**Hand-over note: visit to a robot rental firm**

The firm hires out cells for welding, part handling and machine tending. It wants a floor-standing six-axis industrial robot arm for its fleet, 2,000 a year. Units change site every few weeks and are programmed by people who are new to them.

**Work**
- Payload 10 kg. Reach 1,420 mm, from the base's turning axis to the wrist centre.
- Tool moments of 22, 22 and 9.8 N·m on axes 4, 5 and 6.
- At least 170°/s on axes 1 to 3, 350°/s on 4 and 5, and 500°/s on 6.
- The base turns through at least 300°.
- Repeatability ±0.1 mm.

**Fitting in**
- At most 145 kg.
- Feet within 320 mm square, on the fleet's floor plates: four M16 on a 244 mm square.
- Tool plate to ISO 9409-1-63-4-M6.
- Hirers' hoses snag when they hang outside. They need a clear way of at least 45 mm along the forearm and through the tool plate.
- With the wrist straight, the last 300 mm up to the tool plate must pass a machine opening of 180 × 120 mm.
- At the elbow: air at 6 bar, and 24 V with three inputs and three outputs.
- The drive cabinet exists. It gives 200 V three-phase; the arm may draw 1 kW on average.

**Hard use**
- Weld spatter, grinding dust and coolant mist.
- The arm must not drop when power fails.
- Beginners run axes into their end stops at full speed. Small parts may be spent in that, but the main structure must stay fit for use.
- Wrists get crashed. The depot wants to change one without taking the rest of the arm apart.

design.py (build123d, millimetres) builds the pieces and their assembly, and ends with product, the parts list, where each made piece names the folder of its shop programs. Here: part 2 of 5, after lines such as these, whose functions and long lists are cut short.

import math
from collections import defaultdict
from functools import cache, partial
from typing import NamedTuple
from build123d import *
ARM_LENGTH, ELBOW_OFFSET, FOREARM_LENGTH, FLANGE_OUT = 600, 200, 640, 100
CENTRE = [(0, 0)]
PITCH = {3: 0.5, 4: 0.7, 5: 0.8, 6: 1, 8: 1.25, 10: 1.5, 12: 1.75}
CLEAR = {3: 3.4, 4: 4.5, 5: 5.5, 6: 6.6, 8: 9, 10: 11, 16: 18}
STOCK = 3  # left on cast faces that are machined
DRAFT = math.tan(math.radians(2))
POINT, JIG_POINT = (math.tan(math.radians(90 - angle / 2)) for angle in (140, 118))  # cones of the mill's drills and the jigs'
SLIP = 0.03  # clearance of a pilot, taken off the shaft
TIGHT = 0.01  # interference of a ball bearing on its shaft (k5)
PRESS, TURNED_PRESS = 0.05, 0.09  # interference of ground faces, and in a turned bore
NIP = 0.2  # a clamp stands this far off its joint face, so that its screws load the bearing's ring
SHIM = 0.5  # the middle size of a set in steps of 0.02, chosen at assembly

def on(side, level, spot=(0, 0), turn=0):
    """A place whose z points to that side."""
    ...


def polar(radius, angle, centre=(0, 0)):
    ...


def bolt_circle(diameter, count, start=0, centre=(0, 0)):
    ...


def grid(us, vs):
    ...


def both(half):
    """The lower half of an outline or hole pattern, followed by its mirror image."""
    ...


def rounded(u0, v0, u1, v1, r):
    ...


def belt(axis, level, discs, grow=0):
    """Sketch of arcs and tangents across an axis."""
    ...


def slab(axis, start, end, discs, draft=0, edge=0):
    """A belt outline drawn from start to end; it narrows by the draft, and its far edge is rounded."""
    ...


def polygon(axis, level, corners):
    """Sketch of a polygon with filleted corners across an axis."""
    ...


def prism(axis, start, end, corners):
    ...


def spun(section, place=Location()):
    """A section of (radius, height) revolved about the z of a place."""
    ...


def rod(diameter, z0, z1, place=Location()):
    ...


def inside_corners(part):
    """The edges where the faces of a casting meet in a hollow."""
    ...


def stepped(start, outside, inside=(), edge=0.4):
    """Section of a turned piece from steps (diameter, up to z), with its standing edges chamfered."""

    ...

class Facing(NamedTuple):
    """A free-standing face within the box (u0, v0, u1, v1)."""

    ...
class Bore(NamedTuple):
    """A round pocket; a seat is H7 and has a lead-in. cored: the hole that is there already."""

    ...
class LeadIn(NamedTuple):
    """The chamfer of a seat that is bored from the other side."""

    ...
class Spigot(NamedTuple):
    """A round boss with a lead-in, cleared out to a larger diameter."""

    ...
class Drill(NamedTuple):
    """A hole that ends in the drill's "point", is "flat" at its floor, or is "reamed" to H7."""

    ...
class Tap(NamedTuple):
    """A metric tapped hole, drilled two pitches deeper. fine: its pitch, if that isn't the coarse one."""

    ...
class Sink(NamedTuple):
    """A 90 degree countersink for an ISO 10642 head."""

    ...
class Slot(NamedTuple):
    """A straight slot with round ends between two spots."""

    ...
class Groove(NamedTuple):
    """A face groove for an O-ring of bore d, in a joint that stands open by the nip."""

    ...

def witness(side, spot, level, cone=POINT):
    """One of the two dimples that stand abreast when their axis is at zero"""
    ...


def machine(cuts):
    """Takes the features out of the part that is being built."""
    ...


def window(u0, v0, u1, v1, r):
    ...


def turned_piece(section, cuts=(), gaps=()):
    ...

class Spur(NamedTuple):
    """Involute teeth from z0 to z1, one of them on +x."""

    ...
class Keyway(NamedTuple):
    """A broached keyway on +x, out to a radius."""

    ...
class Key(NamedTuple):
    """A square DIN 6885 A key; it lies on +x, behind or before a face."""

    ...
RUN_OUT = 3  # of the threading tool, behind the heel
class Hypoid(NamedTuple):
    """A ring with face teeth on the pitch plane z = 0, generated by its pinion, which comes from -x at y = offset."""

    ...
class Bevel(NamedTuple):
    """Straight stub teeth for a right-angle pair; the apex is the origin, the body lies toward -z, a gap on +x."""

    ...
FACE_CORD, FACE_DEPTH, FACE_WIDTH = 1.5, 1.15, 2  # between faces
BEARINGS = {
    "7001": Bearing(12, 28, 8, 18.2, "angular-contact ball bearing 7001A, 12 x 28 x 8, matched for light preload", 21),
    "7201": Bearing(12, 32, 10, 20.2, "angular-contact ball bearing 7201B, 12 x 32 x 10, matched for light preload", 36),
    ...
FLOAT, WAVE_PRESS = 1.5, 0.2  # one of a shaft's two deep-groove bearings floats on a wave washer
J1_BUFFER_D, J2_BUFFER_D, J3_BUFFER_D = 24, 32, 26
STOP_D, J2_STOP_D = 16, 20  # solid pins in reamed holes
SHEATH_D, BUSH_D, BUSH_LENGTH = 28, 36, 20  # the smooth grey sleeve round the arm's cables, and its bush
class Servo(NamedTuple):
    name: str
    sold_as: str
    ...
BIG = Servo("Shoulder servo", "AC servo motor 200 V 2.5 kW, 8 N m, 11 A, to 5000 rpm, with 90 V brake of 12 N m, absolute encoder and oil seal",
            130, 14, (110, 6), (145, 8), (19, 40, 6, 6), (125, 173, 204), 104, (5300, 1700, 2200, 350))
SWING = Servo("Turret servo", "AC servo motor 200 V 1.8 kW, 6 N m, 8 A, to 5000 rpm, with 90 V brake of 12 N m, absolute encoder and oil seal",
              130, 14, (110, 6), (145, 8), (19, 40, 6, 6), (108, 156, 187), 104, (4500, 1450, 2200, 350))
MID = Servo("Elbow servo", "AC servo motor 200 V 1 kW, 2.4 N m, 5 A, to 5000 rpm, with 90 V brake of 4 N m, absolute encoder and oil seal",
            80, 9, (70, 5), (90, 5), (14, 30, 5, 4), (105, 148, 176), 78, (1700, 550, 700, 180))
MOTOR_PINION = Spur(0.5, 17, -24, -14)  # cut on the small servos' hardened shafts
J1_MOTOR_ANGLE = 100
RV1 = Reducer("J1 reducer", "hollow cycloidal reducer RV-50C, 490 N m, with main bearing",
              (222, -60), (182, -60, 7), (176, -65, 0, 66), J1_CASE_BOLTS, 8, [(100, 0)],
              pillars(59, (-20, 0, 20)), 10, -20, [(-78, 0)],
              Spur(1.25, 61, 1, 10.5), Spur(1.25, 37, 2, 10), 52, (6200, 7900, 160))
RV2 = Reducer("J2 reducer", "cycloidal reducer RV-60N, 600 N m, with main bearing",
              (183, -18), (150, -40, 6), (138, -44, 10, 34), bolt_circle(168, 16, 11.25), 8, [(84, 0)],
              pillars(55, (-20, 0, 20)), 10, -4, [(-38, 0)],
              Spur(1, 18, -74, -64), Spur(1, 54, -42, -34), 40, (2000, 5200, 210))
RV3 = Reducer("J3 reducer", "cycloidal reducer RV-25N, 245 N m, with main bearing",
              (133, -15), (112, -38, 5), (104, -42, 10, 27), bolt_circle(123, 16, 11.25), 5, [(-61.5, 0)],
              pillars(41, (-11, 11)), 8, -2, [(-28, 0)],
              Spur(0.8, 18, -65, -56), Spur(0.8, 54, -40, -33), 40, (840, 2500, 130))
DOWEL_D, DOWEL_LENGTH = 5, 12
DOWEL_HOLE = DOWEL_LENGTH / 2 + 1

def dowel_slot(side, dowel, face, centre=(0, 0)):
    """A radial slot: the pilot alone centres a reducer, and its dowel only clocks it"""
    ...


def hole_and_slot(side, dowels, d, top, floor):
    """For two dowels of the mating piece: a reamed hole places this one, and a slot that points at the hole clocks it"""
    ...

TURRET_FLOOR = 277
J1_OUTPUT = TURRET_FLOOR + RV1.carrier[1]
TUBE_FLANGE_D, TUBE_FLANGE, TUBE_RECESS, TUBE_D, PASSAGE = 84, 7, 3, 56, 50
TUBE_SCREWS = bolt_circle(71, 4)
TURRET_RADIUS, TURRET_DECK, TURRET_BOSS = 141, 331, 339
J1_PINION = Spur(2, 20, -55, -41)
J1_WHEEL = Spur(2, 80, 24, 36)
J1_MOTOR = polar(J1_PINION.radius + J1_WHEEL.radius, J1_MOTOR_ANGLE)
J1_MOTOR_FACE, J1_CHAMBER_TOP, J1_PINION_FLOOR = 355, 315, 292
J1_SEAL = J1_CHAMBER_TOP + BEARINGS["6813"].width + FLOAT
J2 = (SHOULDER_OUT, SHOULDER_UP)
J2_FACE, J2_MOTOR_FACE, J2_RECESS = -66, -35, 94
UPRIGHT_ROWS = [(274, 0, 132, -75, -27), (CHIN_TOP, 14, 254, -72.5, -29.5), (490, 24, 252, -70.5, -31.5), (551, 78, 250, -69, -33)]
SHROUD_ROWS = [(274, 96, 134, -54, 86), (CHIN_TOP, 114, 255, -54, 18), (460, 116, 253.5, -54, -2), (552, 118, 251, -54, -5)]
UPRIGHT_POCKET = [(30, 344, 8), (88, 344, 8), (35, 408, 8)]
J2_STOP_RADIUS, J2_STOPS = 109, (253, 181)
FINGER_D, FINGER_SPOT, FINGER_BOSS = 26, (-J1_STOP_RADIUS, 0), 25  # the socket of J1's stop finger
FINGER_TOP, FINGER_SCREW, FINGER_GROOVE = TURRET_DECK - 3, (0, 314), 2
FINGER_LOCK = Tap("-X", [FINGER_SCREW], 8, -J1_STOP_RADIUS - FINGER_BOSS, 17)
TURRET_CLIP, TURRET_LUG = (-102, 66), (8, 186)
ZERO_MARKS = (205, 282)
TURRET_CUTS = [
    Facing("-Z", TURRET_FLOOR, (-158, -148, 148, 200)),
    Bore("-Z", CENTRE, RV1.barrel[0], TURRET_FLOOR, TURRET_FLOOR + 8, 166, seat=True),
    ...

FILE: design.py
def upright(rows):
    sections = [belt("Z", z, rounded(x0, y0, x1, y1, 11)).outer_wire() for z, x0, x1, y0, y1 in rows]
    solid = Solid.make_loft(sections, ruled=True)
    return solid.fillet(9, solid.edges().group_by(Axis.Z)[-1])


@cache
def turret_skin():
    low, pad = TURRET_FLOOR - STOCK, SWING.square / 2 + 4
    with BuildPart() as skin:
        add([upright(UPRIGHT_ROWS), upright(SHROUD_ROWS)])
        recess = [(0, 0), (J2_RECESS, 0, 2), (J2_RECESS, 130), (0, 130)]
        add(spun(recess, on("+Y", J2_MOTOR_FACE + STOCK, J2, 90)), mode=Mode.SUBTRACT)
        add(slab("Y", -26, -54, UPRIGHT_POCKET, DRAFT, 5), mode=Mode.SUBTRACT)
        rim = [(TURRET_RADIUS, low), (TURRET_RADIUS - 0.5, low + 17, 3), (TURRET_RADIUS - 4, low + 21, 3)]
        deck = [(TURRET_RADIUS - 6, TURRET_DECK, 8), (43, TURRET_DECK, 3), (41, TURRET_BOSS, 3), (0, TURRET_BOSS)]
        add(spun([(0, low), *rim, *deck], Rot(0, 0, J1_MOTOR_ANGLE)))
        with Locations(on("+Z", 0, J1_MOTOR, J1_MOTOR_ANGLE)):
            add(slab("Z", low, J1_MOTOR_FACE + STOCK, rounded(-pad, -pad, pad, pad, 24), 0.6 * DRAFT))
            add(spun([(0, 334), (48, 334, 8), (52, J1_MOTOR_FACE + STOCK), (0, J1_MOTOR_FACE + STOCK)]), mode=Mode.SUBTRACT)
        add(slab("Z", low, TURRET_DECK, [(*TURRET_LUG, 11), (4, 150, 20)], 0.6 * DRAFT, 2))
        add(slab("Z", low, FINGER_TOP, [(-118, 30, 10), (*FINGER_SPOT, FINGER_BOSS), (-118, -30, 10)], 0.6 * DRAFT, 3))
        with Locations(*(Rot(0, 0, angle) for angle in ZERO_MARKS)):
            add(slab("Z", low, low + 34, rounded(TURRET_RADIUS - 16, -11, TURRET_RADIUS + 4, 11, 4), 0.6 * DRAFT, 2))
    return skin.part


@cache
def turret_room():
    low, roof = TURRET_FLOOR - STOCK, J1_CHAMBER_TOP - STOCK
    with BuildPart() as room:
        add(spun([(0, low), (84, low), (83, roof, 4), (29, roof), (29, TURRET_BOSS + 25), (0, TURRET_BOSS + 25)]))
        add(spun([(0, -12), (68, -12), (67, 8, 3), (52, 8), (52, 40), (0, 40)], on("+Y", J2_FACE, J2)))
    return room.part


@cache
def turret_gallery():
    """The hollow under the rim, the motor pad and the chin"""
    low, inner = TURRET_FLOOR - STOCK, RV1.flange[0] / 2 + 1
    chin = [(low + 8, 96, 130, 72), (344, 118, 190, 36)]
    with BuildPart() as gallery:
        add(spun([(0, low), (131, low), (128, 316, 5), (0, 316)], Rot(0, 0, 180)))
        add(on("+Z", 0, J1_MOTOR, J1_MOTOR_ANGLE) * slab("Z", low, 326, rounded(-20, -60, 60, 60, 16), DRAFT, 5))
        loft([belt("Z", z, rounded(x0, -32, x1, y1, 10)) for z, x0, x1, y1 in chin], ruled=True)
        for spot, r in (((0, 0), inner), (J1_MOTOR, 32), (FINGER_SPOT, 44)):
            add(spun([(0, low), (r, low), (r + 2, 350), (0, 350)], Pos(*spot) * Rot(0, 0, 180)), mode=Mode.SUBTRACT)
    return gallery.part


def make_turret():
    with BuildPart() as turret:
        add(turret_skin())
        add([turret_room(), turret_gallery()], mode=Mode.SUBTRACT)
        machine([*TURRET_CUTS, FINGER_LOCK])
    return turret.part


# ================================================================ lower arm (origin on J2, z along the arm)
J3, J3_STOP_RADIUS = (0, ARM_LENGTH), 82
HUB_INNER, HUB_OUTER, HUB_FACE = -85, -135, 64
SHANK_INNER, SHANK_OUTER = -120, -200
HEAD_INNER, HEAD_OUTER = -108, -175
J3_FACE, J3_MOTOR_FACE = -92, -68
J2_OUTPUT, J3_OUTPUT = J2_FACE + RV2.carrier[1], J3_FACE + RV3.carrier[1]
# y, hub radius, half widths of the shank below and above, head radius
ARM_ROWS = [(-80, 92, 50, 46, 72), (-205, 65, 44, 42, 51)]
ARM_CRANK = [(HUB_INNER + STOCK, -110), (HUB_INNER + STOCK, 100, 30), (SHANK_INNER, 215, 120), (SHANK_INNER, 490, 30),
             (HEAD_INNER + STOCK, 520, 20), (HEAD_INNER + STOCK, 690), (HEAD_OUTER, 690), (HEAD_OUTER, 566, 16),
             (SHANK_OUTER, 540, 16), (SHANK_OUTER, 200, 40), (HUB_OUTER, 56, 60), (HUB_OUTER, -110)]
CHANNEL_SIZE = 44
CHANNEL_FLOOR, CHANNEL_KNEE, CHANNEL_SLOPE = SHANK_OUTER + CHANNEL_SIZE, 205, 8
CORE_HOLES = (260, 360, 460)
HUB_RIB, HUB_RIB_END = [(62, 72, 11), (70, 72, 11)], -129
# z, half width, y from and to
ARM_HOLLOW = [(86, 60, -124, -93), (120, 54, -132, -97), (165, 46, -141, -112), (215, 38, -149, -127)]
COVER_SCREWS = grid((-29, 29), (218, 518))
J2_STOP_PIN = Drill("+Y", [polar(J2_STOP_RADIUS, 72)], J2_STOP_D, HUB_INNER, HUB_INNER - 42, cone=JIG_POINT)
J3_STOP_PINS = Drill("+Y", [polar(J3_STOP_RADIUS, angle, J3) for angle in (243, 292)], STOP_D, HEAD_INNER, HEAD_INNER - 32,
                     cone=JIG_POINT)
HUB_PLUGS = [(-38, 12), (44, 0)]
INSERT_LENGTH = 15  # steel inserts take the shoulder's screws, which are drawn to 30 kN each
INSERT_HOLES = Tap("+Y", RV2.carrier_bolts, 14, J2_OUTPUT, 17.3, PITCH[RV2.carrier_m])
ARM_TOOLING_HOLES = Drill("-Y", grid([0], CORE_HOLES), 6.6, CHANNEL_FLOOR, CHANNEL_FLOOR + 10)

ARM_SEATS = [
    Facing("+Y", HUB_INNER, (-95, -95, 95, 130)),
    Bore("+Y", CENTRE, RV2.barrel[0] + 4, HUB_INNER, J2_OUTPUT + 8, 136),
    Bore("+Y", CENTRE, RV2.barrel[0] + 4, J2_OUTPUT + 8, J2_OUTPUT + 3),
    Bore("+Y", CENTRE, RV2.carrier[0], J2_OUTPUT + 3, J2_OUTPUT, seat=True),
    Bore("+Y", CENTRE, 16, J2_OUTPUT, J2_OUTPUT - 7),
    dowel_slot("+Y", RV2.carrier_dowel, J2_OUTPUT),
    Facing("+Y", HEAD_INNER, (-75, 508, 75, 675)),
    Bore("+Y", [J3], RV3.barrel[0] + 4, HEAD_INNER, J3_OUTPUT + 8, 98),
    Bore("+Y", [J3], RV3.barrel[0] + 4, J3_OUTPUT + 8, J3_OUTPUT + 3),
    Bore("+Y", [J3], RV3.carrier[0], J3_OUTPUT + 3, J3_OUTPUT, seat=True),
    Bore("+Y", [J3], 16, J3_OUTPUT, J3_OUTPUT - 28),
    dowel_slot("+Y", RV3.carrier_dowel, J3_OUTPUT, J3),
]
ARM_HOLES = [
    INSERT_HOLES,
    J2_STOP_PIN,
    J3_STOP_PINS,
    Tap("+Y", [(u, ARM_LENGTH + v) for u, v in RV3.carrier_bolts], RV3.carrier_m, J3_OUTPUT, 18),
    Tap("-Y", COVER_SCREWS, 6, SHANK_OUTER, 13),
    Tap("-Y", HUB_PLUGS, 10, HUB_OUTER, 29),
    Tap("-Y", [J3], 10, HEAD_OUTER, 20),
    witness("-Z", (0, HUB_INNER - 4), -90, JIG_POINT),
    witness("+Z", (0, HEAD_INNER - 4), ARM_LENGTH + 66.5, JIG_POINT),
]


def arm_outline(hub, lower, upper, head):
    return [(0, 0, hub), (lower + 300, 245, -300), (upper + 90, 480, -90), (*J3, head),
            (-upper - 90, 480, -90), (-lower - 300, 245, -300)]


@cache
def lower_arm_skin():
    with BuildPart() as skin:
        loft([belt("Y", y, arm_outline(*sizes)) for y, *sizes in ARM_ROWS], ruled=True)
        add(prism("X", -120, 120, ARM_CRANK), mode=Mode.INTERSECT)
        outer = [e for f in skin.faces() if f.normal_at().Y < -0.6 for e in f.edges()]
        fillet([e for e in outer if outer.count(e) == 1], 8)
        floor = [(HUB_OUTER + 6, 20), (HUB_OUTER + 6, 70, 60), (CHANNEL_FLOOR, CHANNEL_KNEE, 100), (CHANNEL_FLOOR, 535, 40), (HEAD_OUTER - 5, 585)]
        channel = [*floor, (-230, 585), (-230, 20)]
        half = CHANNEL_SIZE / 2
        trough = [(-half - 16, 40, 6), (half + 16, 40, 6), (half + 150, 150, -150), (half - 6, 610, 6), (6 - half, 610, 6),
                  (-half - 150, 150, -150)]
        hub = spun([(0, 0), (HUB_FACE + 0.5, 0), (HUB_FACE, 15, 2), (0, 15)], on("-Y", HUB_OUTER + 15, turn=-90))
        add((prism("X", -60, 60, channel) & slab("Y", -122, -220, trough, -DRAFT)) - hub, mode=Mode.SUBTRACT)
        add(slab("Y", HUB_INNER + STOCK, HUB_RIB_END, HUB_RIB, DRAFT, 3))
        add(rod(J2_BUFFER_D + 8, 0, 18, on("-Y", HUB_INNER + STOCK, J2_STOP_PIN.spots[0])))
    return skin.part


@cache
def lower_arm_room():
    with BuildPart() as room:
        low, half, y0, y1 = ARM_HOLLOW[-1]
        hollow = slab("Z", low, 512, rounded(-half, y0, half, y1, 8))
        add(hollow.fillet(6, hollow.edges().group_by(Axis.Z)[-1]))
        loft([belt("Z", z, rounded(-half, y0, half, y1, 8)) for z, half, y0, y1 in ARM_HOLLOW], ruled=True)
        add(slab("Y", HUB_INNER, HUB_INNER - 56, [(*J2_STOP_PIN.spots[0], 21), (62, 90, 24)]), mode=Mode.SUBTRACT)
        add(rod(22, 0, 30, on("+Y", -112, (0, 135))))
        add([rod(22, 0, 17, on("+Y", SHANK_INNER - 12, (0, z))) for z in CORE_HOLES])
        for rv, face, spot in ((RV2, J2_OUTPUT, (0, 0)), (RV3, J3_OUTPUT, J3)):
            r = rv.barrel[0] / 2 - 2
            add(spun([(0, 4), (r, 4, 4), (r + 1, 32), (0, 32)], on("+Y", face, spot)))
    return room.part


def make_lower_arm():
    with BuildPart() as arm:
        add(lower_arm_skin())
        add(lower_arm_room(), mode=Mode.SUBTRACT)
        machine([ARM_TOOLING_HOLES, *ARM_SEATS, *ARM_HOLES])
    return arm.part


# ================================================================ elbow housing (origin on J3, x along the forearm)
J4 = (0, ELBOW_OFFSET)
DRUM_REAR, DRUM_FRONT, DRUM_RADIUS, DRUM_FLAT = 57, 128, 83, 78
DRUM_SPIGOT = 18  # cast on the drum's front to hold it by, and milled off
REAR_COVER_D, REAR_PILOT_D = 131, 108
J4_GEARS = Hypoid(47, 53, 64, 32, 8.5, 8.88, 1.1, 39, 57.5)
J4_PITCH_PLANE, J4_BEARING = 101.5, 116
J4_PINION, J4_PINION_BEARINGS = (J4_PITCH_PLANE - J4_GEARS.radius, J4_GEARS.offset), ("7202", "NK20")
J4_CLAMP_D, J4_CLAMP_SCREWS = 155, bolt_circle(145, 8, 22.5)
J4_COVER_SCREWS = bolt_circle(120, 6, 30)
NECK_FACE, NECK_REAR, SPUR_POCKET = 66, 60, 21
# z, rear, front, side away from the web, radius of the corners
NECK_ROWS = [(63, 56, 142, 74, 16), (80, 56, 141, 73, 17), (97, 57, 139, 71, 19), (114, 62, 132, 63, 21), (131, 66, 127, 60, 22),
             (148, 68, 126, 66, 23), (165, 70, 125, 73, 24), (182, 72, 124, 75, 24)]
J4_THRUST_HOLES, J4_POCKET_D, J4_POCKET_HALF = grid((-19, 19), (-9, 9)), 38, 9
J4_POCKET = [polar(J4_POCKET_HALF, angle, J4_PINION) for angle in (0, 180)]
J4_THRUST_SCREWS = [(J4_PINION[0] + u, J4_PINION[1] + v) for u, v in J4_THRUST_HOLES]
J4_POCKET_FLOOR, J4_NEEDLE_FLOOR = NECK_FACE + SPUR_POCKET, 131.5
J4_PAIR, J4_NEEDLE = (BEARINGS[size] for size in J4_PINION_BEARINGS)
J4_PAIR_SHOULDER = J4_POCKET_FLOOR + 2 * J4_PAIR.width - NIP
J4_PLATE_SCREWS = [(84, 0), (89, 59), (128, 16), (128, 43)]
J4_PLATE_DOWELS = [(107, -1), (108, 57)]
OUTLET_SCREWS = [(11, 74), (32, 94)]
J3_DISC, WEB_OUTER, WEB_INNER = 70, -DRUM_FLAT, -36
WEB_OUTLINE = [(0, 0, J3_DISC + 4), (112, 68, 26), (114, 104, 20), (108, 176, 16), (88, 176, 16), (32, 116, -42)]
WEB_POCKET_FLOOR, WEB_POCKET = -53, [(86, 14, 5), (110, 58, 7), (78, 54, 12)]  # the web is cored from inside
SHEATH_PORT, SHEATH_BORE = (103, 104), SHEATH_D + 4
CABLE_WAY_SIDE, CABLE_WAY = -8, [(40, 50, 17), (SHEATH_PORT[0], 50, 17), (*SHEATH_PORT, 17), (40, 112, 17)]  # between web and neck
NECK_BLEND = 10  # the cable way's roof runs into the web on this radius
J3_BUFFER = Drill("-Y", [polar(J3_STOP_RADIUS, 40)], STOP_D, J3_FACE, J3_FACE + 33, "reamed")
GUARD_FRONT, GUARD_SCREW = 117, (-47, -13)
J4_PLUGS, WEB_SCREW = [(90, 176)], (96, 48)
J3_OUTLET = (0, -48)
ELBOW_WITNESS = witness("+Z", (0, J3_FACE + 4), J3_DISC - 0.8, JIG_POINT)


def about_j4(spots):
    return [(y, z + ELBOW_OFFSET) for y, z in spots]


ELBOW_CUTS = [
    Facing("-Y", J3_FACE, (-75, -75, 82, 75)),
    Bore("-Y", CENTRE, RV3.barrel[0], J3_FACE, J3_FACE + 6, 62, seat=True),
    Bore("-Y", CENTRE, 107, J3_FACE + 6, J3_FACE + 11, 62),
    Bore("-Y", CENTRE, MID.pilot[0], J3_FACE + 11, J3_MOTOR_FACE + STOCK + 1, 62, seat=True),
    Drill("-Y", RV3.case_bolts, CLEAR[5], J3_FACE, J3_MOTOR_FACE - 5),
    dowel_slot("-Y", RV3.case_dowel, J3_FACE),
    J3_BUFFER,
    ELBOW_WITNESS,
    Drill("-Y", [SHEATH_PORT], BUSH_D, WEB_OUTER - 1, WEB_OUTER + BUSH_LENGTH, "flat"),
    Drill("-Y", [SHEATH_PORT], SHEATH_BORE, WEB_OUTER + BUSH_LENGTH, WEB_INNER + NECK_BLEND, "flat"),
    Drill("-Y", J4_PLUGS, 14, -DRUM_FLAT - 2, 3 - DRUM_FLAT, "flat"),
    Tap("-Y", J4_PLUGS, 10, 3 - DRUM_FLAT, 20),
    Tap("-Y", [WEB_SCREW], 6, WEB_OUTER, 10),
    Bore("+Y", CENTRE, 136, WEB_INNER + 1, J3_MOTOR_FACE, 62),
    LeadIn("+Y", CENTRE, MID.pilot[0], J3_MOTOR_FACE),
    Drill("+Y", RV3.case_bolts, 9.5, J3_MOTOR_FACE, J3_MOTOR_FACE - 6, "flat"),
    Tap("+Y", MID.holes(), 5, J3_MOTOR_FACE, 8.5),
    Tap("+Y", [J3_OUTLET], 6, J3_MOTOR_FACE, 15),
    Drill("+Y", J4_PLUGS, 14, DRUM_FLAT + 2, DRUM_FLAT - 3, "flat"),
    Tap("+Y", J4_PLUGS, 10, DRUM_FLAT - 3, 20),
    Bore("+X", [J4], J4_CLAMP_D + 4, DRUM_FRONT + DRUM_SPIGOT, DRUM_FRONT - NIP, 120),
    Bore("+X", [J4], BEARINGS["RB11012"].outside + 2 * FACE_WIDTH, DRUM_FRONT - NIP, DRUM_FRONT - FACE_DEPTH, 120),
    Bore("+X", [J4], BEARINGS["RB11012"].outside, DRUM_FRONT - FACE_DEPTH, J4_BEARING, 120, seat=True),
    Bore("+X", [J4], 130, J4_BEARING, J4_BEARING - 22, 120),
    Tap("+X", about_j4(J4_CLAMP_SCREWS), 4, DRUM_FRONT, 11),
    Slot("+X", grid((-60, WEB_INNER), GUARD_SCREW[1:]), 24, GUARD_FRONT + 8, GUARD_FRONT),
    Tap("+X", [GUARD_SCREW], 5, GUARD_FRONT, 10),
    Facing("-X", DRUM_REAR, (-90, 114, 90, 290)),
    Facing("-X", NECK_REAR, (CABLE_WAY_SIDE - 2, NECK_FACE - 8, 90, 126), 6),
    Bore("-X", [J4], REAR_PILOT_D, DRUM_REAR, DRUM_REAR + 20, 100, seat=True),
    Tap("-X", about_j4(J4_COVER_SCREWS), 5, DRUM_REAR, 10),
    Tap("-X", OUTLET_SCREWS, 5, NECK_REAR, 9.5),
    Facing("-Z", NECK_FACE, (50, CABLE_WAY_SIDE - 6, 148, 80)),
    Slot("-Z", J4_POCKET, J4_POCKET_D, NECK_FACE, J4_POCKET_FLOOR),
    Drill("-Z", [J4_PINION], J4_NEEDLE.bore + 2, J4_POCKET_FLOOR, 158, "flat"),
    Bore("-Z", [J4_PINION], J4_PAIR.outside, J4_POCKET_FLOOR, J4_PAIR_SHOULDER, seat=True),
    Bore("-Z", [J4_PINION], J4_NEEDLE.outside, J4_PAIR_SHOULDER, J4_NEEDLE_FLOOR, seat=True),
    Tap("-Z", J4_THRUST_SCREWS, 4, J4_POCKET_FLOOR, 10),
    Tap("-Z", J4_PLATE_SCREWS, 4, NECK_FACE, 10),
    Drill("-Z", J4_PLATE_DOWELS, DOWEL_D, NECK_FACE, NECK_FACE + DOWEL_HOLE, "reamed"),
]


def neck_section(z, rear, front, side, r):
    """Widest at the parting; it runs out inside the web."""
    lean, root = (side - r) * 0.7 * DRAFT, WEB_INNER - 18
    corners = [(92, root, 12), (front - 24, root, 12), (front - r, 0, r), (front - r - lean, side - r, r),
               (rear + r + lean, side - r, r), (rear + r, 0, r)]
    return belt("Z", z, corners)


@cache
def elbow_skin():
    rear, front = DRUM_REAR - STOCK, DRUM_FRONT + STOCK
    with BuildPart() as cable_way:
        add(slab("Y", WEB_INNER, CABLE_WAY_SIDE, CABLE_WAY, edge=3))
        fillet(cable_way.edges().group_by(Axis.Y)[0], NECK_BLEND)
    with BuildPart() as neck:
        loft([neck_section(*row) for row in NECK_ROWS])
        add(cable_way.part, mode=Mode.SUBTRACT)
        add(slab("Y", WEB_OUTER, CABLE_WAY_SIDE - 3, rounded(100, 50, 160, NECK_FACE + 1, 3)), mode=Mode.SUBTRACT)
    with BuildPart() as skin:
        drum = [(0, rear - 2), (REAR_COVER_D / 2 - 3.5, rear - 2), (DRUM_RADIUS, 78, 20), (DRUM_RADIUS, 106, 60),
                (DRUM_FLAT - 1.5, front + 4), (0, front + 4)]
        add(spun(drum, on("+X", 0, J4, -90)))
        flats = both([(rear + 1.5, -DRUM_FLAT), (front - 1.5, -DRUM_FLAT)])
        add(prism("Z", 100, 300, [(rear - 0.5, 0), *flats[:2], (front + 0.5, 0), *flats[2:]]), mode=Mode.INTERSECT)
        add(neck.part)
        add(slab("Y", WEB_INNER, WEB_OUTER, WEB_OUTLINE, DRAFT, 9))
        disc = [(0, 0, J3_DISC), (*J3_BUFFER.spots[0], J3_BUFFER_D / 2 + 4)]
        add(slab("Y", J3_MOTOR_FACE + STOCK, J3_FACE - STOCK, disc, DRAFT))
        add(slab("Y", WEB_INNER + 1, WEB_POCKET_FLOOR, WEB_POCKET, DRAFT, 3), mode=Mode.SUBTRACT)
        add(spun([(0, 0), (13, 0, 4), (14, 30), (0, 30)], on("+Y", WEB_INNER - 29, SHEATH_PORT)), mode=Mode.SUBTRACT)
        lug = rounded(70, GUARD_SCREW[1] - 9, GUARD_FRONT + STOCK, GUARD_SCREW[1] + 9, 4)  # for the guard
        add(slab("Y", WEB_INNER, GUARD_SCREW[0] - 10, lug, DRAFT, 2))
    return skin.part


@cache
def elbow_room():
    rear, front, mouth = DRUM_REAR - 6, DRUM_FRONT + 6, REAR_PILOT_D / 2 - STOCK
    with BuildPart() as room:
        chamber = [(mouth, rear), (mouth, DRUM_REAR + 14), (69, DRUM_REAR + 18, 6), (69, 102, 4), (62, 108), (62, front)]
        add(spun([(0, rear), *chamber, (0, front)], on("+X", 0, J4)))
        add(slab("Z", NECK_FACE - 20, J4_POCKET_FLOOR - STOCK, [(*spot, J4_POCKET_D / 2 - STOCK) for spot in J4_POCKET], edge=3))
        pin, tip = J4_NEEDLE.outside / 2 - STOCK - 0.5, J4_NEEDLE_FLOOR - STOCK
        add(spun([(0, NECK_FACE), (pin, NECK_FACE), (pin, tip, 3), (0, tip)], Pos(*J4_PINION)))
        seat = J3_MOTOR_FACE + STOCK - J3_FACE
        add(spun([(0, -6), (32, -6), (32, seat), (65, seat), (65, 64), (0, 64)], on("+Y", J3_FACE)))
    return room.part


def make_elbow_housing():
    with BuildPart() as elbow:
        add(elbow_skin())
        add(elbow_room(), mode=Mode.SUBTRACT)
        machine(ELBOW_CUTS)
    return elbow.part


# ================================================================ forearm (origin on J4 above J3, x along it)
ROOT_FACE, ROOT_TRACK_D, ROOT_FLANGE, ROOT_RADIUS = 123.5, 118, 142, 69

FOREARM_SIDE, FOREARM_HALF, BOX_REAR, TUBE_END, FOREARM_END = -90, 52, 164, 385, 472
MOTOR_PLATE = 8
BAY_FLOOR, BAY_HALF, BAY_MOUTH, BAY_REAR, BAY_FRONT = -32, 46.5, 36.5, 184, 453
BAY_WALL = 6.5
GUIDE_D, GUIDE_END = 52, 376  # a tube parts the user's hoses from the wrist motors' leads
J4_GEAR_SCREWS = bolt_circle(96, 8)
J4_GEAR_DOWEL = polar(48, 67.5)
FOREARM_COVER_SCREWS = grid((176, 300, 338, FOREARM_END + MOTOR_PLATE / 2), (-42, 42))  # the last pair goes into the J5 motor plate
OUTER_WRIST_SCREWS, WRIST_SCREWS = grid([-62], (-45, 45)), grid([-38], (-42, 42))
WRIST_DOWELS = [(-50, -43), (-50, 43)]
EQUIPMENT_HOLES = grid((210, 290), (-52, -12))
BAY_CLIPS, GLANDS = [(228, -15), (246, -19)], [(296, -27), (326, -27)]  # power and encoders
GLAND_THREAD = Tap("-Y", GLANDS, 12, BAY_FLOOR + 1, BAY_WALL + 3, 1.5)
ROOT_GROOVE = Groove("-X", CENTRE, 82, ROOT_FACE)

FOREARM_CUTS = [
    Facing("-Y", FOREARM_SIDE, (BOX_REAR - 5, -55, FOREARM_END + 5, 55)),
    Tap("-Y", FOREARM_COVER_SCREWS[:-2], 4, FOREARM_SIDE, 8),
    Tap("-Y", BAY_CLIPS, 5, BAY_FLOOR, 10),
    Drill("-Y", GLANDS, 18, BAY_FLOOR, GLAND_THREAD.top, "flat"),
    GLAND_THREAD,
    Facing("-X", ROOT_FACE, (-66, -66, 66, 66), 6),
    Spigot("-X", CENTRE, BEARINGS["RB11012"].bore, ROOT_FACE, ROOT_FLANGE, 146),
    ROOT_GROOVE,
    Tap("-X", J4_GEAR_SCREWS, 5, ROOT_FACE, 13),
    Drill("-X", [J4_GEAR_DOWEL], DOWEL_D, ROOT_FACE, ROOT_FACE + DOWEL_HOLE, "reamed"),
    Facing("+X", FOREARM_END, (-95, -55, -20, 55), 6),
    Tap("+X", OUTER_WRIST_SCREWS + WRIST_SCREWS, 5, FOREARM_END, 13),
    *hole_and_slot("+X", WRIST_DOWELS, DOWEL_D, FOREARM_END, FOREARM_END - DOWEL_HOLE),
    Drill("-Z", EQUIPMENT_HOLES, 12, -FOREARM_HALF - 3, 1 - FOREARM_HALF, "flat"),
    Tap("-Z", EQUIPMENT_HOLES, 5, 1 - FOREARM_HALF, 12),
    witness("-Z", (ROOT_FLANGE + 4, 0), -ROOT_RADIUS),
]


@cache
def forearm_skin():
    side, rear, front = FOREARM_SIDE - STOCK, ROOT_FACE - STOCK, FOREARM_END + STOCK
    half, lean = FOREARM_HALF + 1, 0.6 * DRAFT
    with BuildPart() as skin:
        section = both([(side, -half - side * lean, 5), (0, -half), (38, -half + 1.5, 14), (52, -24, 20)])
        extrude(polygon("X", ROOT_FLANGE + 8, section), front - ROOT_FLANGE, dir=(1, 0, 0))
        plan = [(BOX_REAR + 1, side - 1), (front, side - 1), (front + 1.5, -26), (TUBE_END + 6, -26, 6), (TUBE_END, 58),
                (ROOT_FLANGE + 12, 58), (ROOT_FLANGE + 10, -50)]
        add(prism("Z", -60, 60, plan), mode=Mode.INTERSECT)
        root = [(0, rear - 1.5), (62, rear), (62, ROOT_FLANGE - 2), (ROOT_RADIUS, ROOT_FLANGE - 1.5),
                (ROOT_RADIUS, ROOT_FLANGE + 16, 8), (52, ROOT_FLANGE + 34, 40), (34, ROOT_FLANGE + 95), (0, ROOT_FLANGE + 95)]
        add(spun(root, on("+X", 0, turn=180)))
    return skin.part


@cache
def forearm_room():
    with BuildPart() as room:
        root = [(0, 114), (38, 114), (38, 141), (57, 146, 4), (57, 157, 6), (43, 174, 10), (42, 196, 5), (24, 202), (0, 202)]
        add(spun(root, on("+X", 0, turn=90)))
        add(prism("Z", -60, 60, window(BAY_REAR - BAY_WALL, -70, 220, BAY_FLOOR + BAY_WALL, 10)), mode=Mode.SUBTRACT)
        add(slab("X", 190, TUBE_END + 12, both([(BAY_FLOOR + BAY_WALL + 8, -38, 8), (25, -35, 10), (31, -19, 14)])))
        add(rod(GUIDE_D + 3, BOX_REAR, GUIDE_END + 4, on("+X", 0)))
        add(slab("X", BAY_REAR, BAY_FRONT, rounded(FOREARM_SIDE + 11.5, -BAY_HALF, BAY_FLOOR, BAY_HALF, 4)))
        add(slab("Y", FOREARM_SIDE - 6, -60, rounded(BAY_REAR, -BAY_MOUTH, BAY_FRONT, BAY_MOUTH, 6)))
        add(slab("X", BAY_FRONT - 10, FOREARM_END + 8, rounded(FOREARM_SIDE - 6, -BAY_MOUTH, BAY_FLOOR, BAY_MOUTH, 3)))
    return room.part


def make_forearm():
    with BuildPart() as forearm:
        add(forearm_skin())
        add(forearm_room(), mode=Mode.SUBTRACT)
        machine(FOREARM_CUTS)
    return forearm.part


# ================================================================ wrist housing (origin at the wrist centre)
PLATE_STEP = FOREARM_END + MOTOR_PLATE - FOREARM_LENGTH  # where the J5 motor plate's rebate for the forearm's cover ends
PLATE_LIP = 2  # ahead of that step the plate is as wide as the housing, and closes the spur gears' pocket all round
HOUSING_REAR, HOUSING_INNER, HOUSING_OUTER = PLATE_STEP + PLATE_LIP, -48, -94
HOUSING_SHOULDER = -124
FLUTE_SEAT, FLUTE_END, FLUTE_WIDTH = -119, -46, 12  # the outer two of the wrist's screws lie in open flutes, above and below
HOUSING_NOSE = [(-28, -33, 20), (24, -35, 18), (50, -16, 16)]
J5_GEARS = Hypoid(47, 35, 45, -24, 7.5, 6.74, 0.85, 25.5, 39.5)
J6_GEARS = Hypoid(25, 23, 30, 14, 6.5, 7.94, 0.9, 13.5, 28.5)
J5_PITCH_PLANE, J6_PITCH_PLANE, J5_BEARING, GEAR_FLOOR = -67, -69.5, -52, -60
J5_PINION, J6_PINION = (J5_PITCH_PLANE - J5_GEARS.radius, J5_GEARS.offset), (J6_PITCH_PLANE - J6_GEARS.radius, J6_GEARS.offset)
NEEDLE_FACE = 63
MOTOR_WHEEL, J6_MOTOR_WHEEL, SPUR_WHEEL = Spur(0.5, 60, -14, -5), Spur(0.5, 40, -14, -5), Spur(1, 22, -14, -6)
J5_MOTOR = polar(MOTOR_PINION.radius + MOTOR_WHEEL.radius, 27, J5_PINION)
J6_SHAFT = polar(2 * SPUR_WHEEL.radius, 18, J6_PINION)
J6_MOTOR = polar(MOTOR_PINION.radius + J6_MOTOR_WHEEL.radius, 202, J6_SHAFT)
WRIST_POCKET_FLOOR = PLATE_STEP + SPUR_POCKET
HOUSING_BACK = -29
SPUR_VENT = Tap("+Y", [(PLATE_STEP + 11, 21)], 6, HOUSING_BACK - 2, 13)  # the spur gears' pocket is vented here while the wrist is filled
PINION_SPAN = math.dist(J5_PINION, J6_PINION)
PINION_LINE = math.degrees(math.atan2(J6_PINION[1] - J5_PINION[1], J6_PINION[0] - J5_PINION[0]))
THRUST_EAR = 152  # from that line, about the J5 pinion
THRUST_HOLES = [(PINION_SPAN + 18, 0), (20, THRUST_EAR), (22, -24), (22, 24)]
WRIST_THRUST_SCREWS = [polar(r, PINION_LINE + angle, J5_PINION) for r, angle in THRUST_HOLES]
MOTOR_PLATE_SCREWS = grid([-72], (-45.5, 45.5))
J5_CLAMP_SCREWS = bolt_circle(83.5, 6, 30)
WRIST_COVER_SCREWS = both([(-56, -30), (-33, -44), (25, -46), (58, -19)])


def pinion_bores(spot, pair, needle):
    """Seats for a pinion's thrust pair and needle bearing, and the way on to its ring."""
    pair, needle = BEARINGS[pair], BEARINGS[needle]
    shoulder, mouth = WRIST_POCKET_FLOOR + 2 * pair.width - NIP, -NEEDLE_FACE - needle.width
    return [Drill("-X", [spot], needle.outside + 1, WRIST_POCKET_FLOOR, mouth, "flat"),
            Bore("-X", [spot], pair.outside, WRIST_POCKET_FLOOR, shoulder, seat=True),
            Drill("-X", [spot], needle.outside, mouth, -NEEDLE_FACE, "reamed"),
            Drill("-X", [spot], needle.bore + 2, -NEEDLE_FACE, -30, "flat")]


def flute(y, z):
    """A screw's flat seat, and the room ahead of it for screw and key."""
    side, sense, r = "+Z" if z > 0 else "-Z", math.copysign(1, z), FLUTE_WIDTH / 2
    ways = grid((FLUTE_SEAT + FLUTE_WIDTH, FLUTE_END - r), [y]), grid([FLUTE_SEAT + r], (y - 4.5, y + 4.5))
    return [Slot(side, spots, FLUTE_WIDTH, sense * (FOREARM_HALF + 2), z - sense * 4.6) for spots in ways]


J5_PINION_BEARINGS, J6_PINION_BEARINGS = ("7201", "NK17"), ("7001", "NK15")
WRIST_HOUSING_CUTS = [
    Facing("-Y", HOUSING_OUTER, (HOUSING_REAR - 8, -56, 70, 56)),
    Bore("-Y", CENTRE, 94, HOUSING_OUTER, GEAR_FLOOR - 8, 84),
    Bore("-Y", CENTRE, 94, GEAR_FLOOR - 8, GEAR_FLOOR + NIP, 62),
    Bore("-Y", CENTRE, BEARINGS["RA6008"].outside, GEAR_FLOOR + NIP, J5_BEARING, 62, seat=True),
    Bore("-Y", CENTRE, 72, J5_BEARING, HOUSING_INNER + 1, 62, seat=True),
    Tap("-Y", J5_CLAMP_SCREWS, 4, GEAR_FLOOR + NIP, 8.4),
    Tap("-Y", WRIST_COVER_SCREWS, 4, HOUSING_OUTER, 8),
    Facing("-X", HOUSING_REAR, (-98, -56, -25, 56), 6),
    Drill("-X", [J6_SHAFT], 27, HOUSING_REAR, WRIST_POCKET_FLOOR, "flat"),
    Drill("-X", [J6_SHAFT], 12, WRIST_POCKET_FLOOR, WRIST_POCKET_FLOOR + 2, "flat"),
    Drill("-X", [J5_MOTOR], 14, HOUSING_REAR, WRIST_POCKET_FLOOR, "flat"),
    Slot("-X", [J5_PINION, J6_PINION], 29.4, HOUSING_REAR, WRIST_POCKET_FLOOR),
    Bore("-X", [J5_PINION], 33.4, HOUSING_REAR, WRIST_POCKET_FLOOR),
    *(Slot("-X", ear, 12, HOUSING_REAR, WRIST_POCKET_FLOOR) for ear in zip((J6_PINION, J5_PINION), WRIST_THRUST_SCREWS)),
    *pinion_bores(J5_PINION, *J5_PINION_BEARINGS),
    *pinion_bores(J6_PINION, *J6_PINION_BEARINGS),
    Tap("-X", WRIST_THRUST_SCREWS, 4, WRIST_POCKET_FLOOR, 10),
    Drill("-X", OUTER_WRIST_SCREWS, CLEAR[5], HOUSING_REAR, FLUTE_SEAT + 1),
    *(slot for spot in OUTER_WRIST_SCREWS for slot in flute(*spot)),
    Drill("+Y", SPUR_VENT.spots, 12, HOUSING_BACK + 1, SPUR_VENT.top, "flat"),
    SPUR_VENT,
    Drill("-X", WRIST_SCREWS, CLEAR[5], HOUSING_REAR, HOUSING_SHOULDER + 1),
    Slot("+Y", grid([HOUSING_SHOULDER + 10], (-64, 64)), 20, -28, HOUSING_INNER + 2),
    Tap("-X", MOTOR_PLATE_SCREWS, 4, HOUSING_REAR, 10),
    Drill("-X", WRIST_DOWELS, DOWEL_D, HOUSING_REAR, HOUSING_REAR + DOWEL_HOLE, "reamed"),
    witness("+Y", (-43, 0), HOUSING_INNER),
]


@cache
def wrist_housing_skin():
    rear, outer = HOUSING_REAR - STOCK, HOUSING_OUTER - STOCK
    with BuildPart() as skin:
        add(slab("Y", outer, HOUSING_BACK, both([(rear + 4, -47.5, 4), *HOUSING_NOSE]), 0.6 * DRAFT))
        relief = [(-122, -20), (-122, HOUSING_BACK), (-112, HOUSING_INNER, 8), (90, HOUSING_INNER), (90, -20)]
        add(prism("Z", -60, 60, relief), mode=Mode.SUBTRACT)
    return skin.part


@cache
def wrist_housing_room():
    section = [(0, 44), (32, 44), (33, 63), (43, 63, 4), (44, 100), (0, 100)]
    return spun(section, on("-Y", 0))


def make_wrist_housing():
    with BuildPart() as housing:
        add(wrist_housing_skin())
        add(wrist_housing_room(), mode=Mode.SUBTRACT)
        machine(WRIST_HOUSING_CUTS)
    return housing.part


# ================================================================ wrist head (origin at the wrist centre, x toward the flange)
HEAD_REAR, HEAD_FRONT, HEAD_RADIUS, HEAD_BOSS, HEAD_CAP = -38, 56.5, 46, -57.5, 46.5
J6_BEARING, BEVEL_BEARING, BEVEL_POCKET = 50, -43, 52
BEVEL_SHOULDER, BEVEL_FACE = 3, BEVEL_BEARING - 2 * BEARINGS["7001"].width  # the wall behind the bevel pinion's bearings, and their outer face
HEAD_SHOULDER, HEAD_TRACK_D = -HEAD_RADIUS - 0.5, 65
J5_GEAR_SCREWS, J5_GEAR_DOWEL = bolt_circle(51, 6, 30), (25.5, 0)
BEVEL_THRUST_SCREWS, BEVEL_THRUST_D, BEVEL_THRUST_HEIGHT = bolt_circle(35, 6), 43, 2.5
RETAINER_SCREWS = grid((-38.5, 38.5), (-38.5, 38.5))
HEAD_CAP_SCREWS, HEAD_HOLES = bolt_circle(60, 4, 45), grid([50], (-31, 31))  # the holes take a clip for the tool's leads
J6_O_FLOOR = HEAD_FRONT + NIP - FACE_DEPTH

WRIST_HEAD_CUTS = [
    Facing("+X", HEAD_FRONT, (-50, -50, 50, 50), 6),
    Bore("+X", CENTRE, BEARINGS["RA7008"].outside + 2 * FACE_WIDTH - 0.2, HEAD_FRONT, J6_O_FLOOR, 72),
    Bore("+X", CENTRE, BEARINGS["RA7008"].outside, J6_O_FLOOR, J6_BEARING, 72, seat=True),
    Bore("+X", CENTRE, 81, J6_BEARING, 20, 72),
    Bore("+X", CENTRE, 81, 20, 13, 54),
    Tap("+X", RETAINER_SCREWS, 5, HEAD_FRONT, 17),
    Facing("-X", HEAD_REAR, (-48, -48, 48, 48), 6),
    Bore("-X", CENTRE, 62, HEAD_REAR, HEAD_REAR + 4, 54, seat=True),
    Facing("+Y", HEAD_CAP, (-38, -38, 38, 38)),
    Bore("+Y", CENTRE, BEVEL_POCKET, HEAD_CAP, 5, 40, seat=True),
    Bore("+Y", CENTRE, BEVEL_POCKET - 1, 5, BEVEL_BEARING + BEVEL_SHOULDER),
    Facing("-Y", BEVEL_FACE + NIP, (-38, -38, 38, 38)),
    Spigot("-Y", CENTRE, BEVEL_THRUST_D, BEVEL_FACE + NIP, HEAD_BOSS, 78),
    Spigot("-Y", CENTRE, BEARINGS["RA6008"].bore, HEAD_BOSS, HEAD_SHOULDER, 78),
    Bore("-Y", CENTRE, BEARINGS["7001"].outside, BEVEL_FACE + NIP, BEVEL_BEARING, seat=True),
    Drill("-Y", CENTRE, 23, BEVEL_BEARING, BEVEL_BEARING + BEVEL_SHOULDER + 1.5, "flat"),
    Tap("-Y", J5_GEAR_SCREWS, 4, HEAD_BOSS, 11),
    Tap("-Y", BEVEL_THRUST_SCREWS, 3, BEVEL_FACE + NIP, 8.5),
    Drill("-Y", [J5_GEAR_DOWEL], DOWEL_D, HEAD_BOSS, HEAD_BOSS + DOWEL_HOLE, "reamed"),
    Tap("-Y", HEAD_HOLES, 4, HEAD_SHOULDER, 6),
    Tap("+Y", HEAD_CAP_SCREWS, 3, HEAD_CAP, 6),
    witness("-X", (-34, 0), HEAD_REAR),
]


@cache
def wrist_head_skin():
    rear, front, r = HEAD_REAR - STOCK, HEAD_FRONT + STOCK, HEAD_RADIUS
    with BuildPart() as skin:
        flange = [(-r - 0.5, 0), *both([(-r + 0.5, -r, 7), (r - 0.5, -r, 7)])]
        flange.insert(3, (r + 0.5, 0))
        extrude(polygon("X", 40, flange), 24, dir=(1, 0, 0))
        ends = [(43, 0), (44, -50), (front - 0.5, -50), (front + 0.5, 0), (front - 0.5, 50), (44, 50)]
        add(prism("Y", -50, 50, ends), mode=Mode.INTERSECT)
        add(spun([(0, rear - 1), (r - 7, rear, 6), (r - 0.8, -14, 30), (r - 0.8, 50), (0, 50)], on("+X", 0, turn=90)))
        near, far = BEVEL_FACE - STOCK, HEAD_CAP + STOCK
        drafted = prism("X", -40, 40, [(near - 0.5, 0), (near + 1, -40), (far - 1, -40), (far + 0.5, 0), (far - 1, 40), (near + 1, 40)])
        add(rod(70, near - 1, far + 1, on("+Y", 0)) & drafted)
        fillet(inside_corners(skin.part), 2.5)
    return skin.part


@cache
def wrist_head_room():
    section = [(0, -50), (28, -50), (28, 16), (37.5, 16, 3), (37.5, 66), (0, 66)]
    with BuildPart() as room:
        add(spun(section, on("+X", 0, turn=90)))
        add(spun([(0, -37), (22, -37, 4), (22, 72), (0, 72)], on("+Y", 0)))
    return room.part


def make_wrist_head():
    with BuildPart() as head:
        add(wrist_head_skin())
        add(wrist_head_room(), mode=Mode.SUBTRACT)
        machine(WRIST_HEAD_CUTS)
    return head.part


# ================================================================ J1 to J3 gears and cable tube
class InputPinion(NamedTuple):
    """Keyed on a servo's shaft and drawn up by an axial screw; z = 0 is the servo's flange."""

    name: str
    servo: Servo
    gear: Spur
    hub: tuple  # diameter, far end
    neck_d: float
    screw_length: int

    @property
    def section(self):
        d, length, _, thread = self.servo.shaft
        neck = [(self.neck_d, self.hub[1])] if self.neck_d else []
        outside = [(self.gear.tip_d, self.gear.z1), *neck, (self.hub[0], -7)]
        return stepped(self.gear.z0, outside, [(CLEAR[thread], -length), (d, -7)])

    @property
    def keyway(self):
        d, length, key, _ = self.servo.shaft
        return Keyway(key, d / 2 + 0.4 * key + 0.3, 3 - length, -7)

    @property
    def relief(self):
        """The groove at the bore's floor into which broach and grinding wheel run out: diameter, from and to."""
        floor = -self.servo.shaft[1]
        return math.ceil(2 * self.keyway.out + 0.3), floor, floor + 4


INPUT_1 = InputPinion("J1 input pinion", SWING, J1_PINION, (32, -41), 0, 25)
INPUT_2 = InputPinion("J2 input pinion", BIG, RV2.sun, (31, -47), 15, 45)
INPUT_3 = InputPinion("J3 input pinion", MID, RV3.sun, (24, -36), 12, 45)


def make_input_pinion(pinion):
    return turned_piece(pinion.section, [pinion.keyway], [rod(*pinion.relief), *pinion.gear.gaps()])


CENTRE_GEAR_TOP, CENTRE_SEAT = J1_SEAL - FLOAT - TURRET_FLOOR, BEARINGS["6813"].bore + TIGHT
WHEEL_SEAT = 70
WHEEL_KEY = Key(WHEEL_SEAT, 5, 10, 3)
CENTRE_GEAR = stepped(-11, [(CENTRE_SEAT, -1), (72.5, RV1.sun.z0), (RV1.sun.tip_d, RV1.sun.z1), (72.5, J1_WHEEL.z0),
                            (WHEEL_SEAT + PRESS, CENTRE_GEAR_TOP - 10), (CENTRE_SEAT, CENTRE_GEAR_TOP)],
                      [(TUBE_D + 2, CENTRE_GEAR_TOP)])
CENTRE_WHEEL = stepped(J1_WHEEL.z0, [(J1_WHEEL.tip_d, J1_WHEEL.z1)], [(WHEEL_SEAT, J1_WHEEL.z1)])
TUBE_LENGTH = TURRET_BOSS - J1_OUTPUT - 2
CABLE_TUBE = stepped(-TUBE_FLANGE, [(TUBE_FLANGE_D - SLIP, -TUBE_RECESS), (TUBE_D, TUBE_LENGTH)], [(PASSAGE, TUBE_LENGTH)], 1)
CABLE_TUBE_CUTS = [Drill("-Z", TUBE_SCREWS, CLEAR[4], -TUBE_FLANGE, 1 - TUBE_RECESS)]


def make_centre_gear():
    return turned_piece(CENTRE_GEAR, [WHEEL_KEY.seat(J1_WHEEL.z1)], RV1.sun.gaps())


def make_centre_wheel():
    return turned_piece(CENTRE_WHEEL, [WHEEL_KEY.keyway(J1_WHEEL.z0, J1_WHEEL.z1)], J1_WHEEL.gaps())


def make_cable_tube():
    return turned_piece(CABLE_TUBE, CABLE_TUBE_CUTS)


# ================================================================ wrist gearing
SEAT_D, NUT_M, NUT_LENGTH, RELIEF = 10, 8, 6, 2
KEY = Key(SEAT_D, 3, 10, 1.8)
WHEEL_LENGTH = -SPUR_WHEEL.z0
J4_MOTOR_FACE = NECK_FACE - MOTOR_PLATE


def shaft_end(face, length=WHEEL_LENGTH, m=NUT_M):
    """The tip, and the first steps from it toward the face that a wheel is drawn against: fine thread, relief."""
    nut = face - length
    return nut - NUT_LENGTH, [(m, nut), (m - 1.5, nut + RELIEF)]


@cache
def make_key(size):
    seat = size.seat(0)
    with BuildPart() as key:
        add(seat._replace(top=seat.floor + size.width).solids())
    return key.part


class PinionShaft(NamedTuple):
    """Its journal runs in a needle bearing close behind the teeth; a pair back to back at the rear takes the thrust."""

    name: str
    gears: Hypoid
    pair: str
    needle: str
    rear: float  # the pair's rear face, back from the ring's axis

    @property
    def shoulder(self):
        return self.rear - 2 * BEARINGS[self.pair].width

    @property
    def seats(self):
        return SEAT_D, BEARINGS[self.pair].bore, BEARINGS[self.needle].bore

    @property
    def section(self):
        gears, (tip, end) = self.gears, shaft_end(-self.rear)
        neck, foot = gears.root - 0.1, -gears.heel - RUN_OUT - 1.5
        steps = [*end, *zip(self.seats, (0.5 - self.rear, -self.shoulder, foot - 4))]
        head = [(neck, -gears.heel - 1), (gears.tip, -gears.heel), (gears.tip, -gears.nose - 1.5), (gears.tip - 0.8, -gears.nose)]
        return [*stepped(tip, steps, edge=0.3)[:-4], (self.seats[2] / 2, foot - 4), (neck, foot, 3), *head, (0, -gears.nose), (0, tip)]


SHAFT_4 = PinionShaft("J4 hypoid pinion", J4_GEARS, *J4_PINION_BEARINGS, ELBOW_OFFSET - J4_POCKET_FLOOR + NIP)
SHAFT_5 = PinionShaft("J5 hypoid pinion", J5_GEARS, *J5_PINION_BEARINGS, NIP - WRIST_POCKET_FLOOR)
SHAFT_6 = PinionShaft("J6 hypoid pinion", J6_GEARS, *J6_PINION_BEARINGS, NIP - WRIST_POCKET_FLOOR)


def make_hypoid_pinion(shaft):
    with BuildPart() as pinion:
        revolve(polygon("Y", 0, shaft.section).rotate(Axis.Z, 100), Axis.Z)
        machine([KEY.seat(-shaft.rear)])
        for groove in shaft.gears.grooves():
            add(groove, mode=Mode.SUBTRACT)
    return pinion.part


WHEELS = {"Motor wheel": (MOTOR_WHEEL, 19), "J6 motor wheel": (J6_MOTOR_WHEEL, 15), "Spur wheel": (SPUR_WHEEL, 15)}  # teeth and hub


def wheel_section(name):
    gear, hub = WHEELS[name]
    return stepped(gear.z0, [(gear.tip_d, gear.z1), (hub, 0)], [(SEAT_D, 0)], 0.3)


def make_wheel(name):
    return turned_piece(wheel_section(name), [KEY.keyway(-WHEEL_LENGTH, 0)], WHEELS[name][0].gaps())


RING_FLOOR = -2.4
J4_RING_BACK, J4_RING_SHOULDER = J4_PITCH_PLANE - ROOT_FACE + NIP, J4_PITCH_PLANE - J4_BEARING + SHIM
J4_RING_SEAT, SLEEVE_D = -8, 76
J4_RING = stepped(J4_RING_BACK, [(110, J4_RING_SHOULDER), (120, J4_RING_SHOULDER + 4), (2 * J4_GEARS.outer, J4_GEARS.addendum)],
                  [(SLEEVE_D + 2, RING_FLOOR - 4), (SLEEVE_D + 8, RING_FLOOR), (2 * J4_GEARS.inner, J4_GEARS.addendum)], 0.3)
J4_RING_CUTS = [Drill("+Z", J4_GEAR_SCREWS, 9, RING_FLOOR, J4_RING_SEAT, "flat"),
                Drill("+Z", J4_GEAR_SCREWS, CLEAR[5], J4_RING_SEAT, J4_RING_BACK - 0.5),
                Drill("-Z", [J4_GEAR_DOWEL[::-1]], DOWEL_D, J4_RING_BACK, J4_RING_BACK + DOWEL_HOLE, "reamed")]
J5_RING_BACK, J5_RING_SHOULDER, J5_RING_SEAT = J5_PITCH_PLANE - HEAD_BOSS + NIP, J5_PITCH_PLANE - GEAR_FLOOR + SHIM, -2.8
J6_RING_BACK = J6_PITCH_PLANE - BEVEL_FACE + SHIM
J5_RING = stepped(J5_RING_BACK, [(60, J5_RING_SHOULDER), (70, -4.2), (2 * J5_GEARS.outer, J5_GEARS.addendum)],
                  [(BEVEL_THRUST_D + 0.4, J5_PITCH_PLANE - BEVEL_FACE + BEVEL_THRUST_HEIGHT + 0.3), (36, J5_RING_SEAT),
                   (2 * J6_GEARS.outer + 1, -1.8), (2 * J5_GEARS.inner, J5_GEARS.addendum)], 0.3)
J5_RING_CUTS = [Drill("+Z", J5_GEAR_SCREWS, CLEAR[4], J5_RING_SEAT, J5_RING_BACK - 0.5),
                Sink("+Z", J5_GEAR_SCREWS, 4, J5_RING_SEAT),
                Drill("+Z", [J5_GEAR_DOWEL], DOWEL_D, J5_RING_SEAT, J5_RING_BACK - 0.5, "reamed")]
J6_SEAT_D, J6_SEAT_PRESS, BEVEL_COLLAR = 11, 0.02, 17  # the J6 ring is pressed and keyed on a ground seat
J6_HUB_D, J6_HUB_LENGTH, J6_KEY = 22, 20, Key(J6_SEAT_D, 4, 16, 2.5)
J6_HUB_TOP, J6_NUT_M = J6_RING_BACK + J6_HUB_LENGTH, 10
J6_RING = stepped(J6_RING_BACK, [(J6_HUB_D, -4.9), (2 * J6_GEARS.outer, J6_GEARS.addendum), (J6_HUB_D + 1, J6_HUB_TOP)],
                  [(J6_SEAT_D, J6_HUB_TOP)], 0.3)
J6_RING_RECESS = Spigot("+Z", CENTRE, J6_HUB_D, J6_HUB_TOP, RING_FLOOR, 2 * J6_GEARS.inner)
J6_KEYWAY = J6_KEY.keyway(J6_RING_BACK, J6_HUB_TOP)


def make_j4_ring_gear():
    return turned_piece(J4_RING, J4_RING_CUTS, J4_GEARS.gaps())


def make_j5_ring_gear():
    return turned_piece(J5_RING, J5_RING_CUTS, J5_GEARS.gaps())


def make_j6_ring_gear():
    return turned_piece(J6_RING, [J6_RING_RECESS, J6_KEYWAY], J6_GEARS.gaps())


SMALL_BEVEL, LARGE_BEVEL = Bevel(18, 30), Bevel(30, 18)
BEVEL_TIP, BEVEL_END = shaft_end(BEVEL_FACE - SHIM, J6_HUB_LENGTH, J6_NUT_M)
BEVEL_KEY_SEAT = J6_KEY.seat(BEVEL_FACE - SHIM)
J6_JOINT, LINER_D, LINER_END = 65, 54, 34
J6_PILOT_D, J6_PILOT = BEARINGS["RA7008"].bore, J6_BEARING + BEARINGS["RA7008"].width  # the gear's seat goes on as the flange's pilot
FLANGE_O_RING, FLANGE_O_FLOOR = J6_PILOT_D - 2 * FACE_WIDTH, J6_JOINT + NIP - FACE_DEPTH
FLANGE_SCREWS, FLANGE_DOWEL = bolt_circle(60, 8, 22.5), (29.2, 0)


def bevel_pinion_section():
    crown = SMALL_BEVEL.crown()
    seats = [(J6_SEAT_D + J6_SEAT_PRESS, BEVEL_FACE - 0.2), (BEARINGS["7001"].bore, BEVEL_BEARING + SHIM), (BEVEL_COLLAR, crown[0][1])]
    stem = stepped(BEVEL_TIP, [*BEVEL_END, *seats], edge=0.3)
    return [*stem[:-4], (BEVEL_COLLAR / 2, crown[0][1]), *crown, (0, crown[-1][1]), stem[-1]]
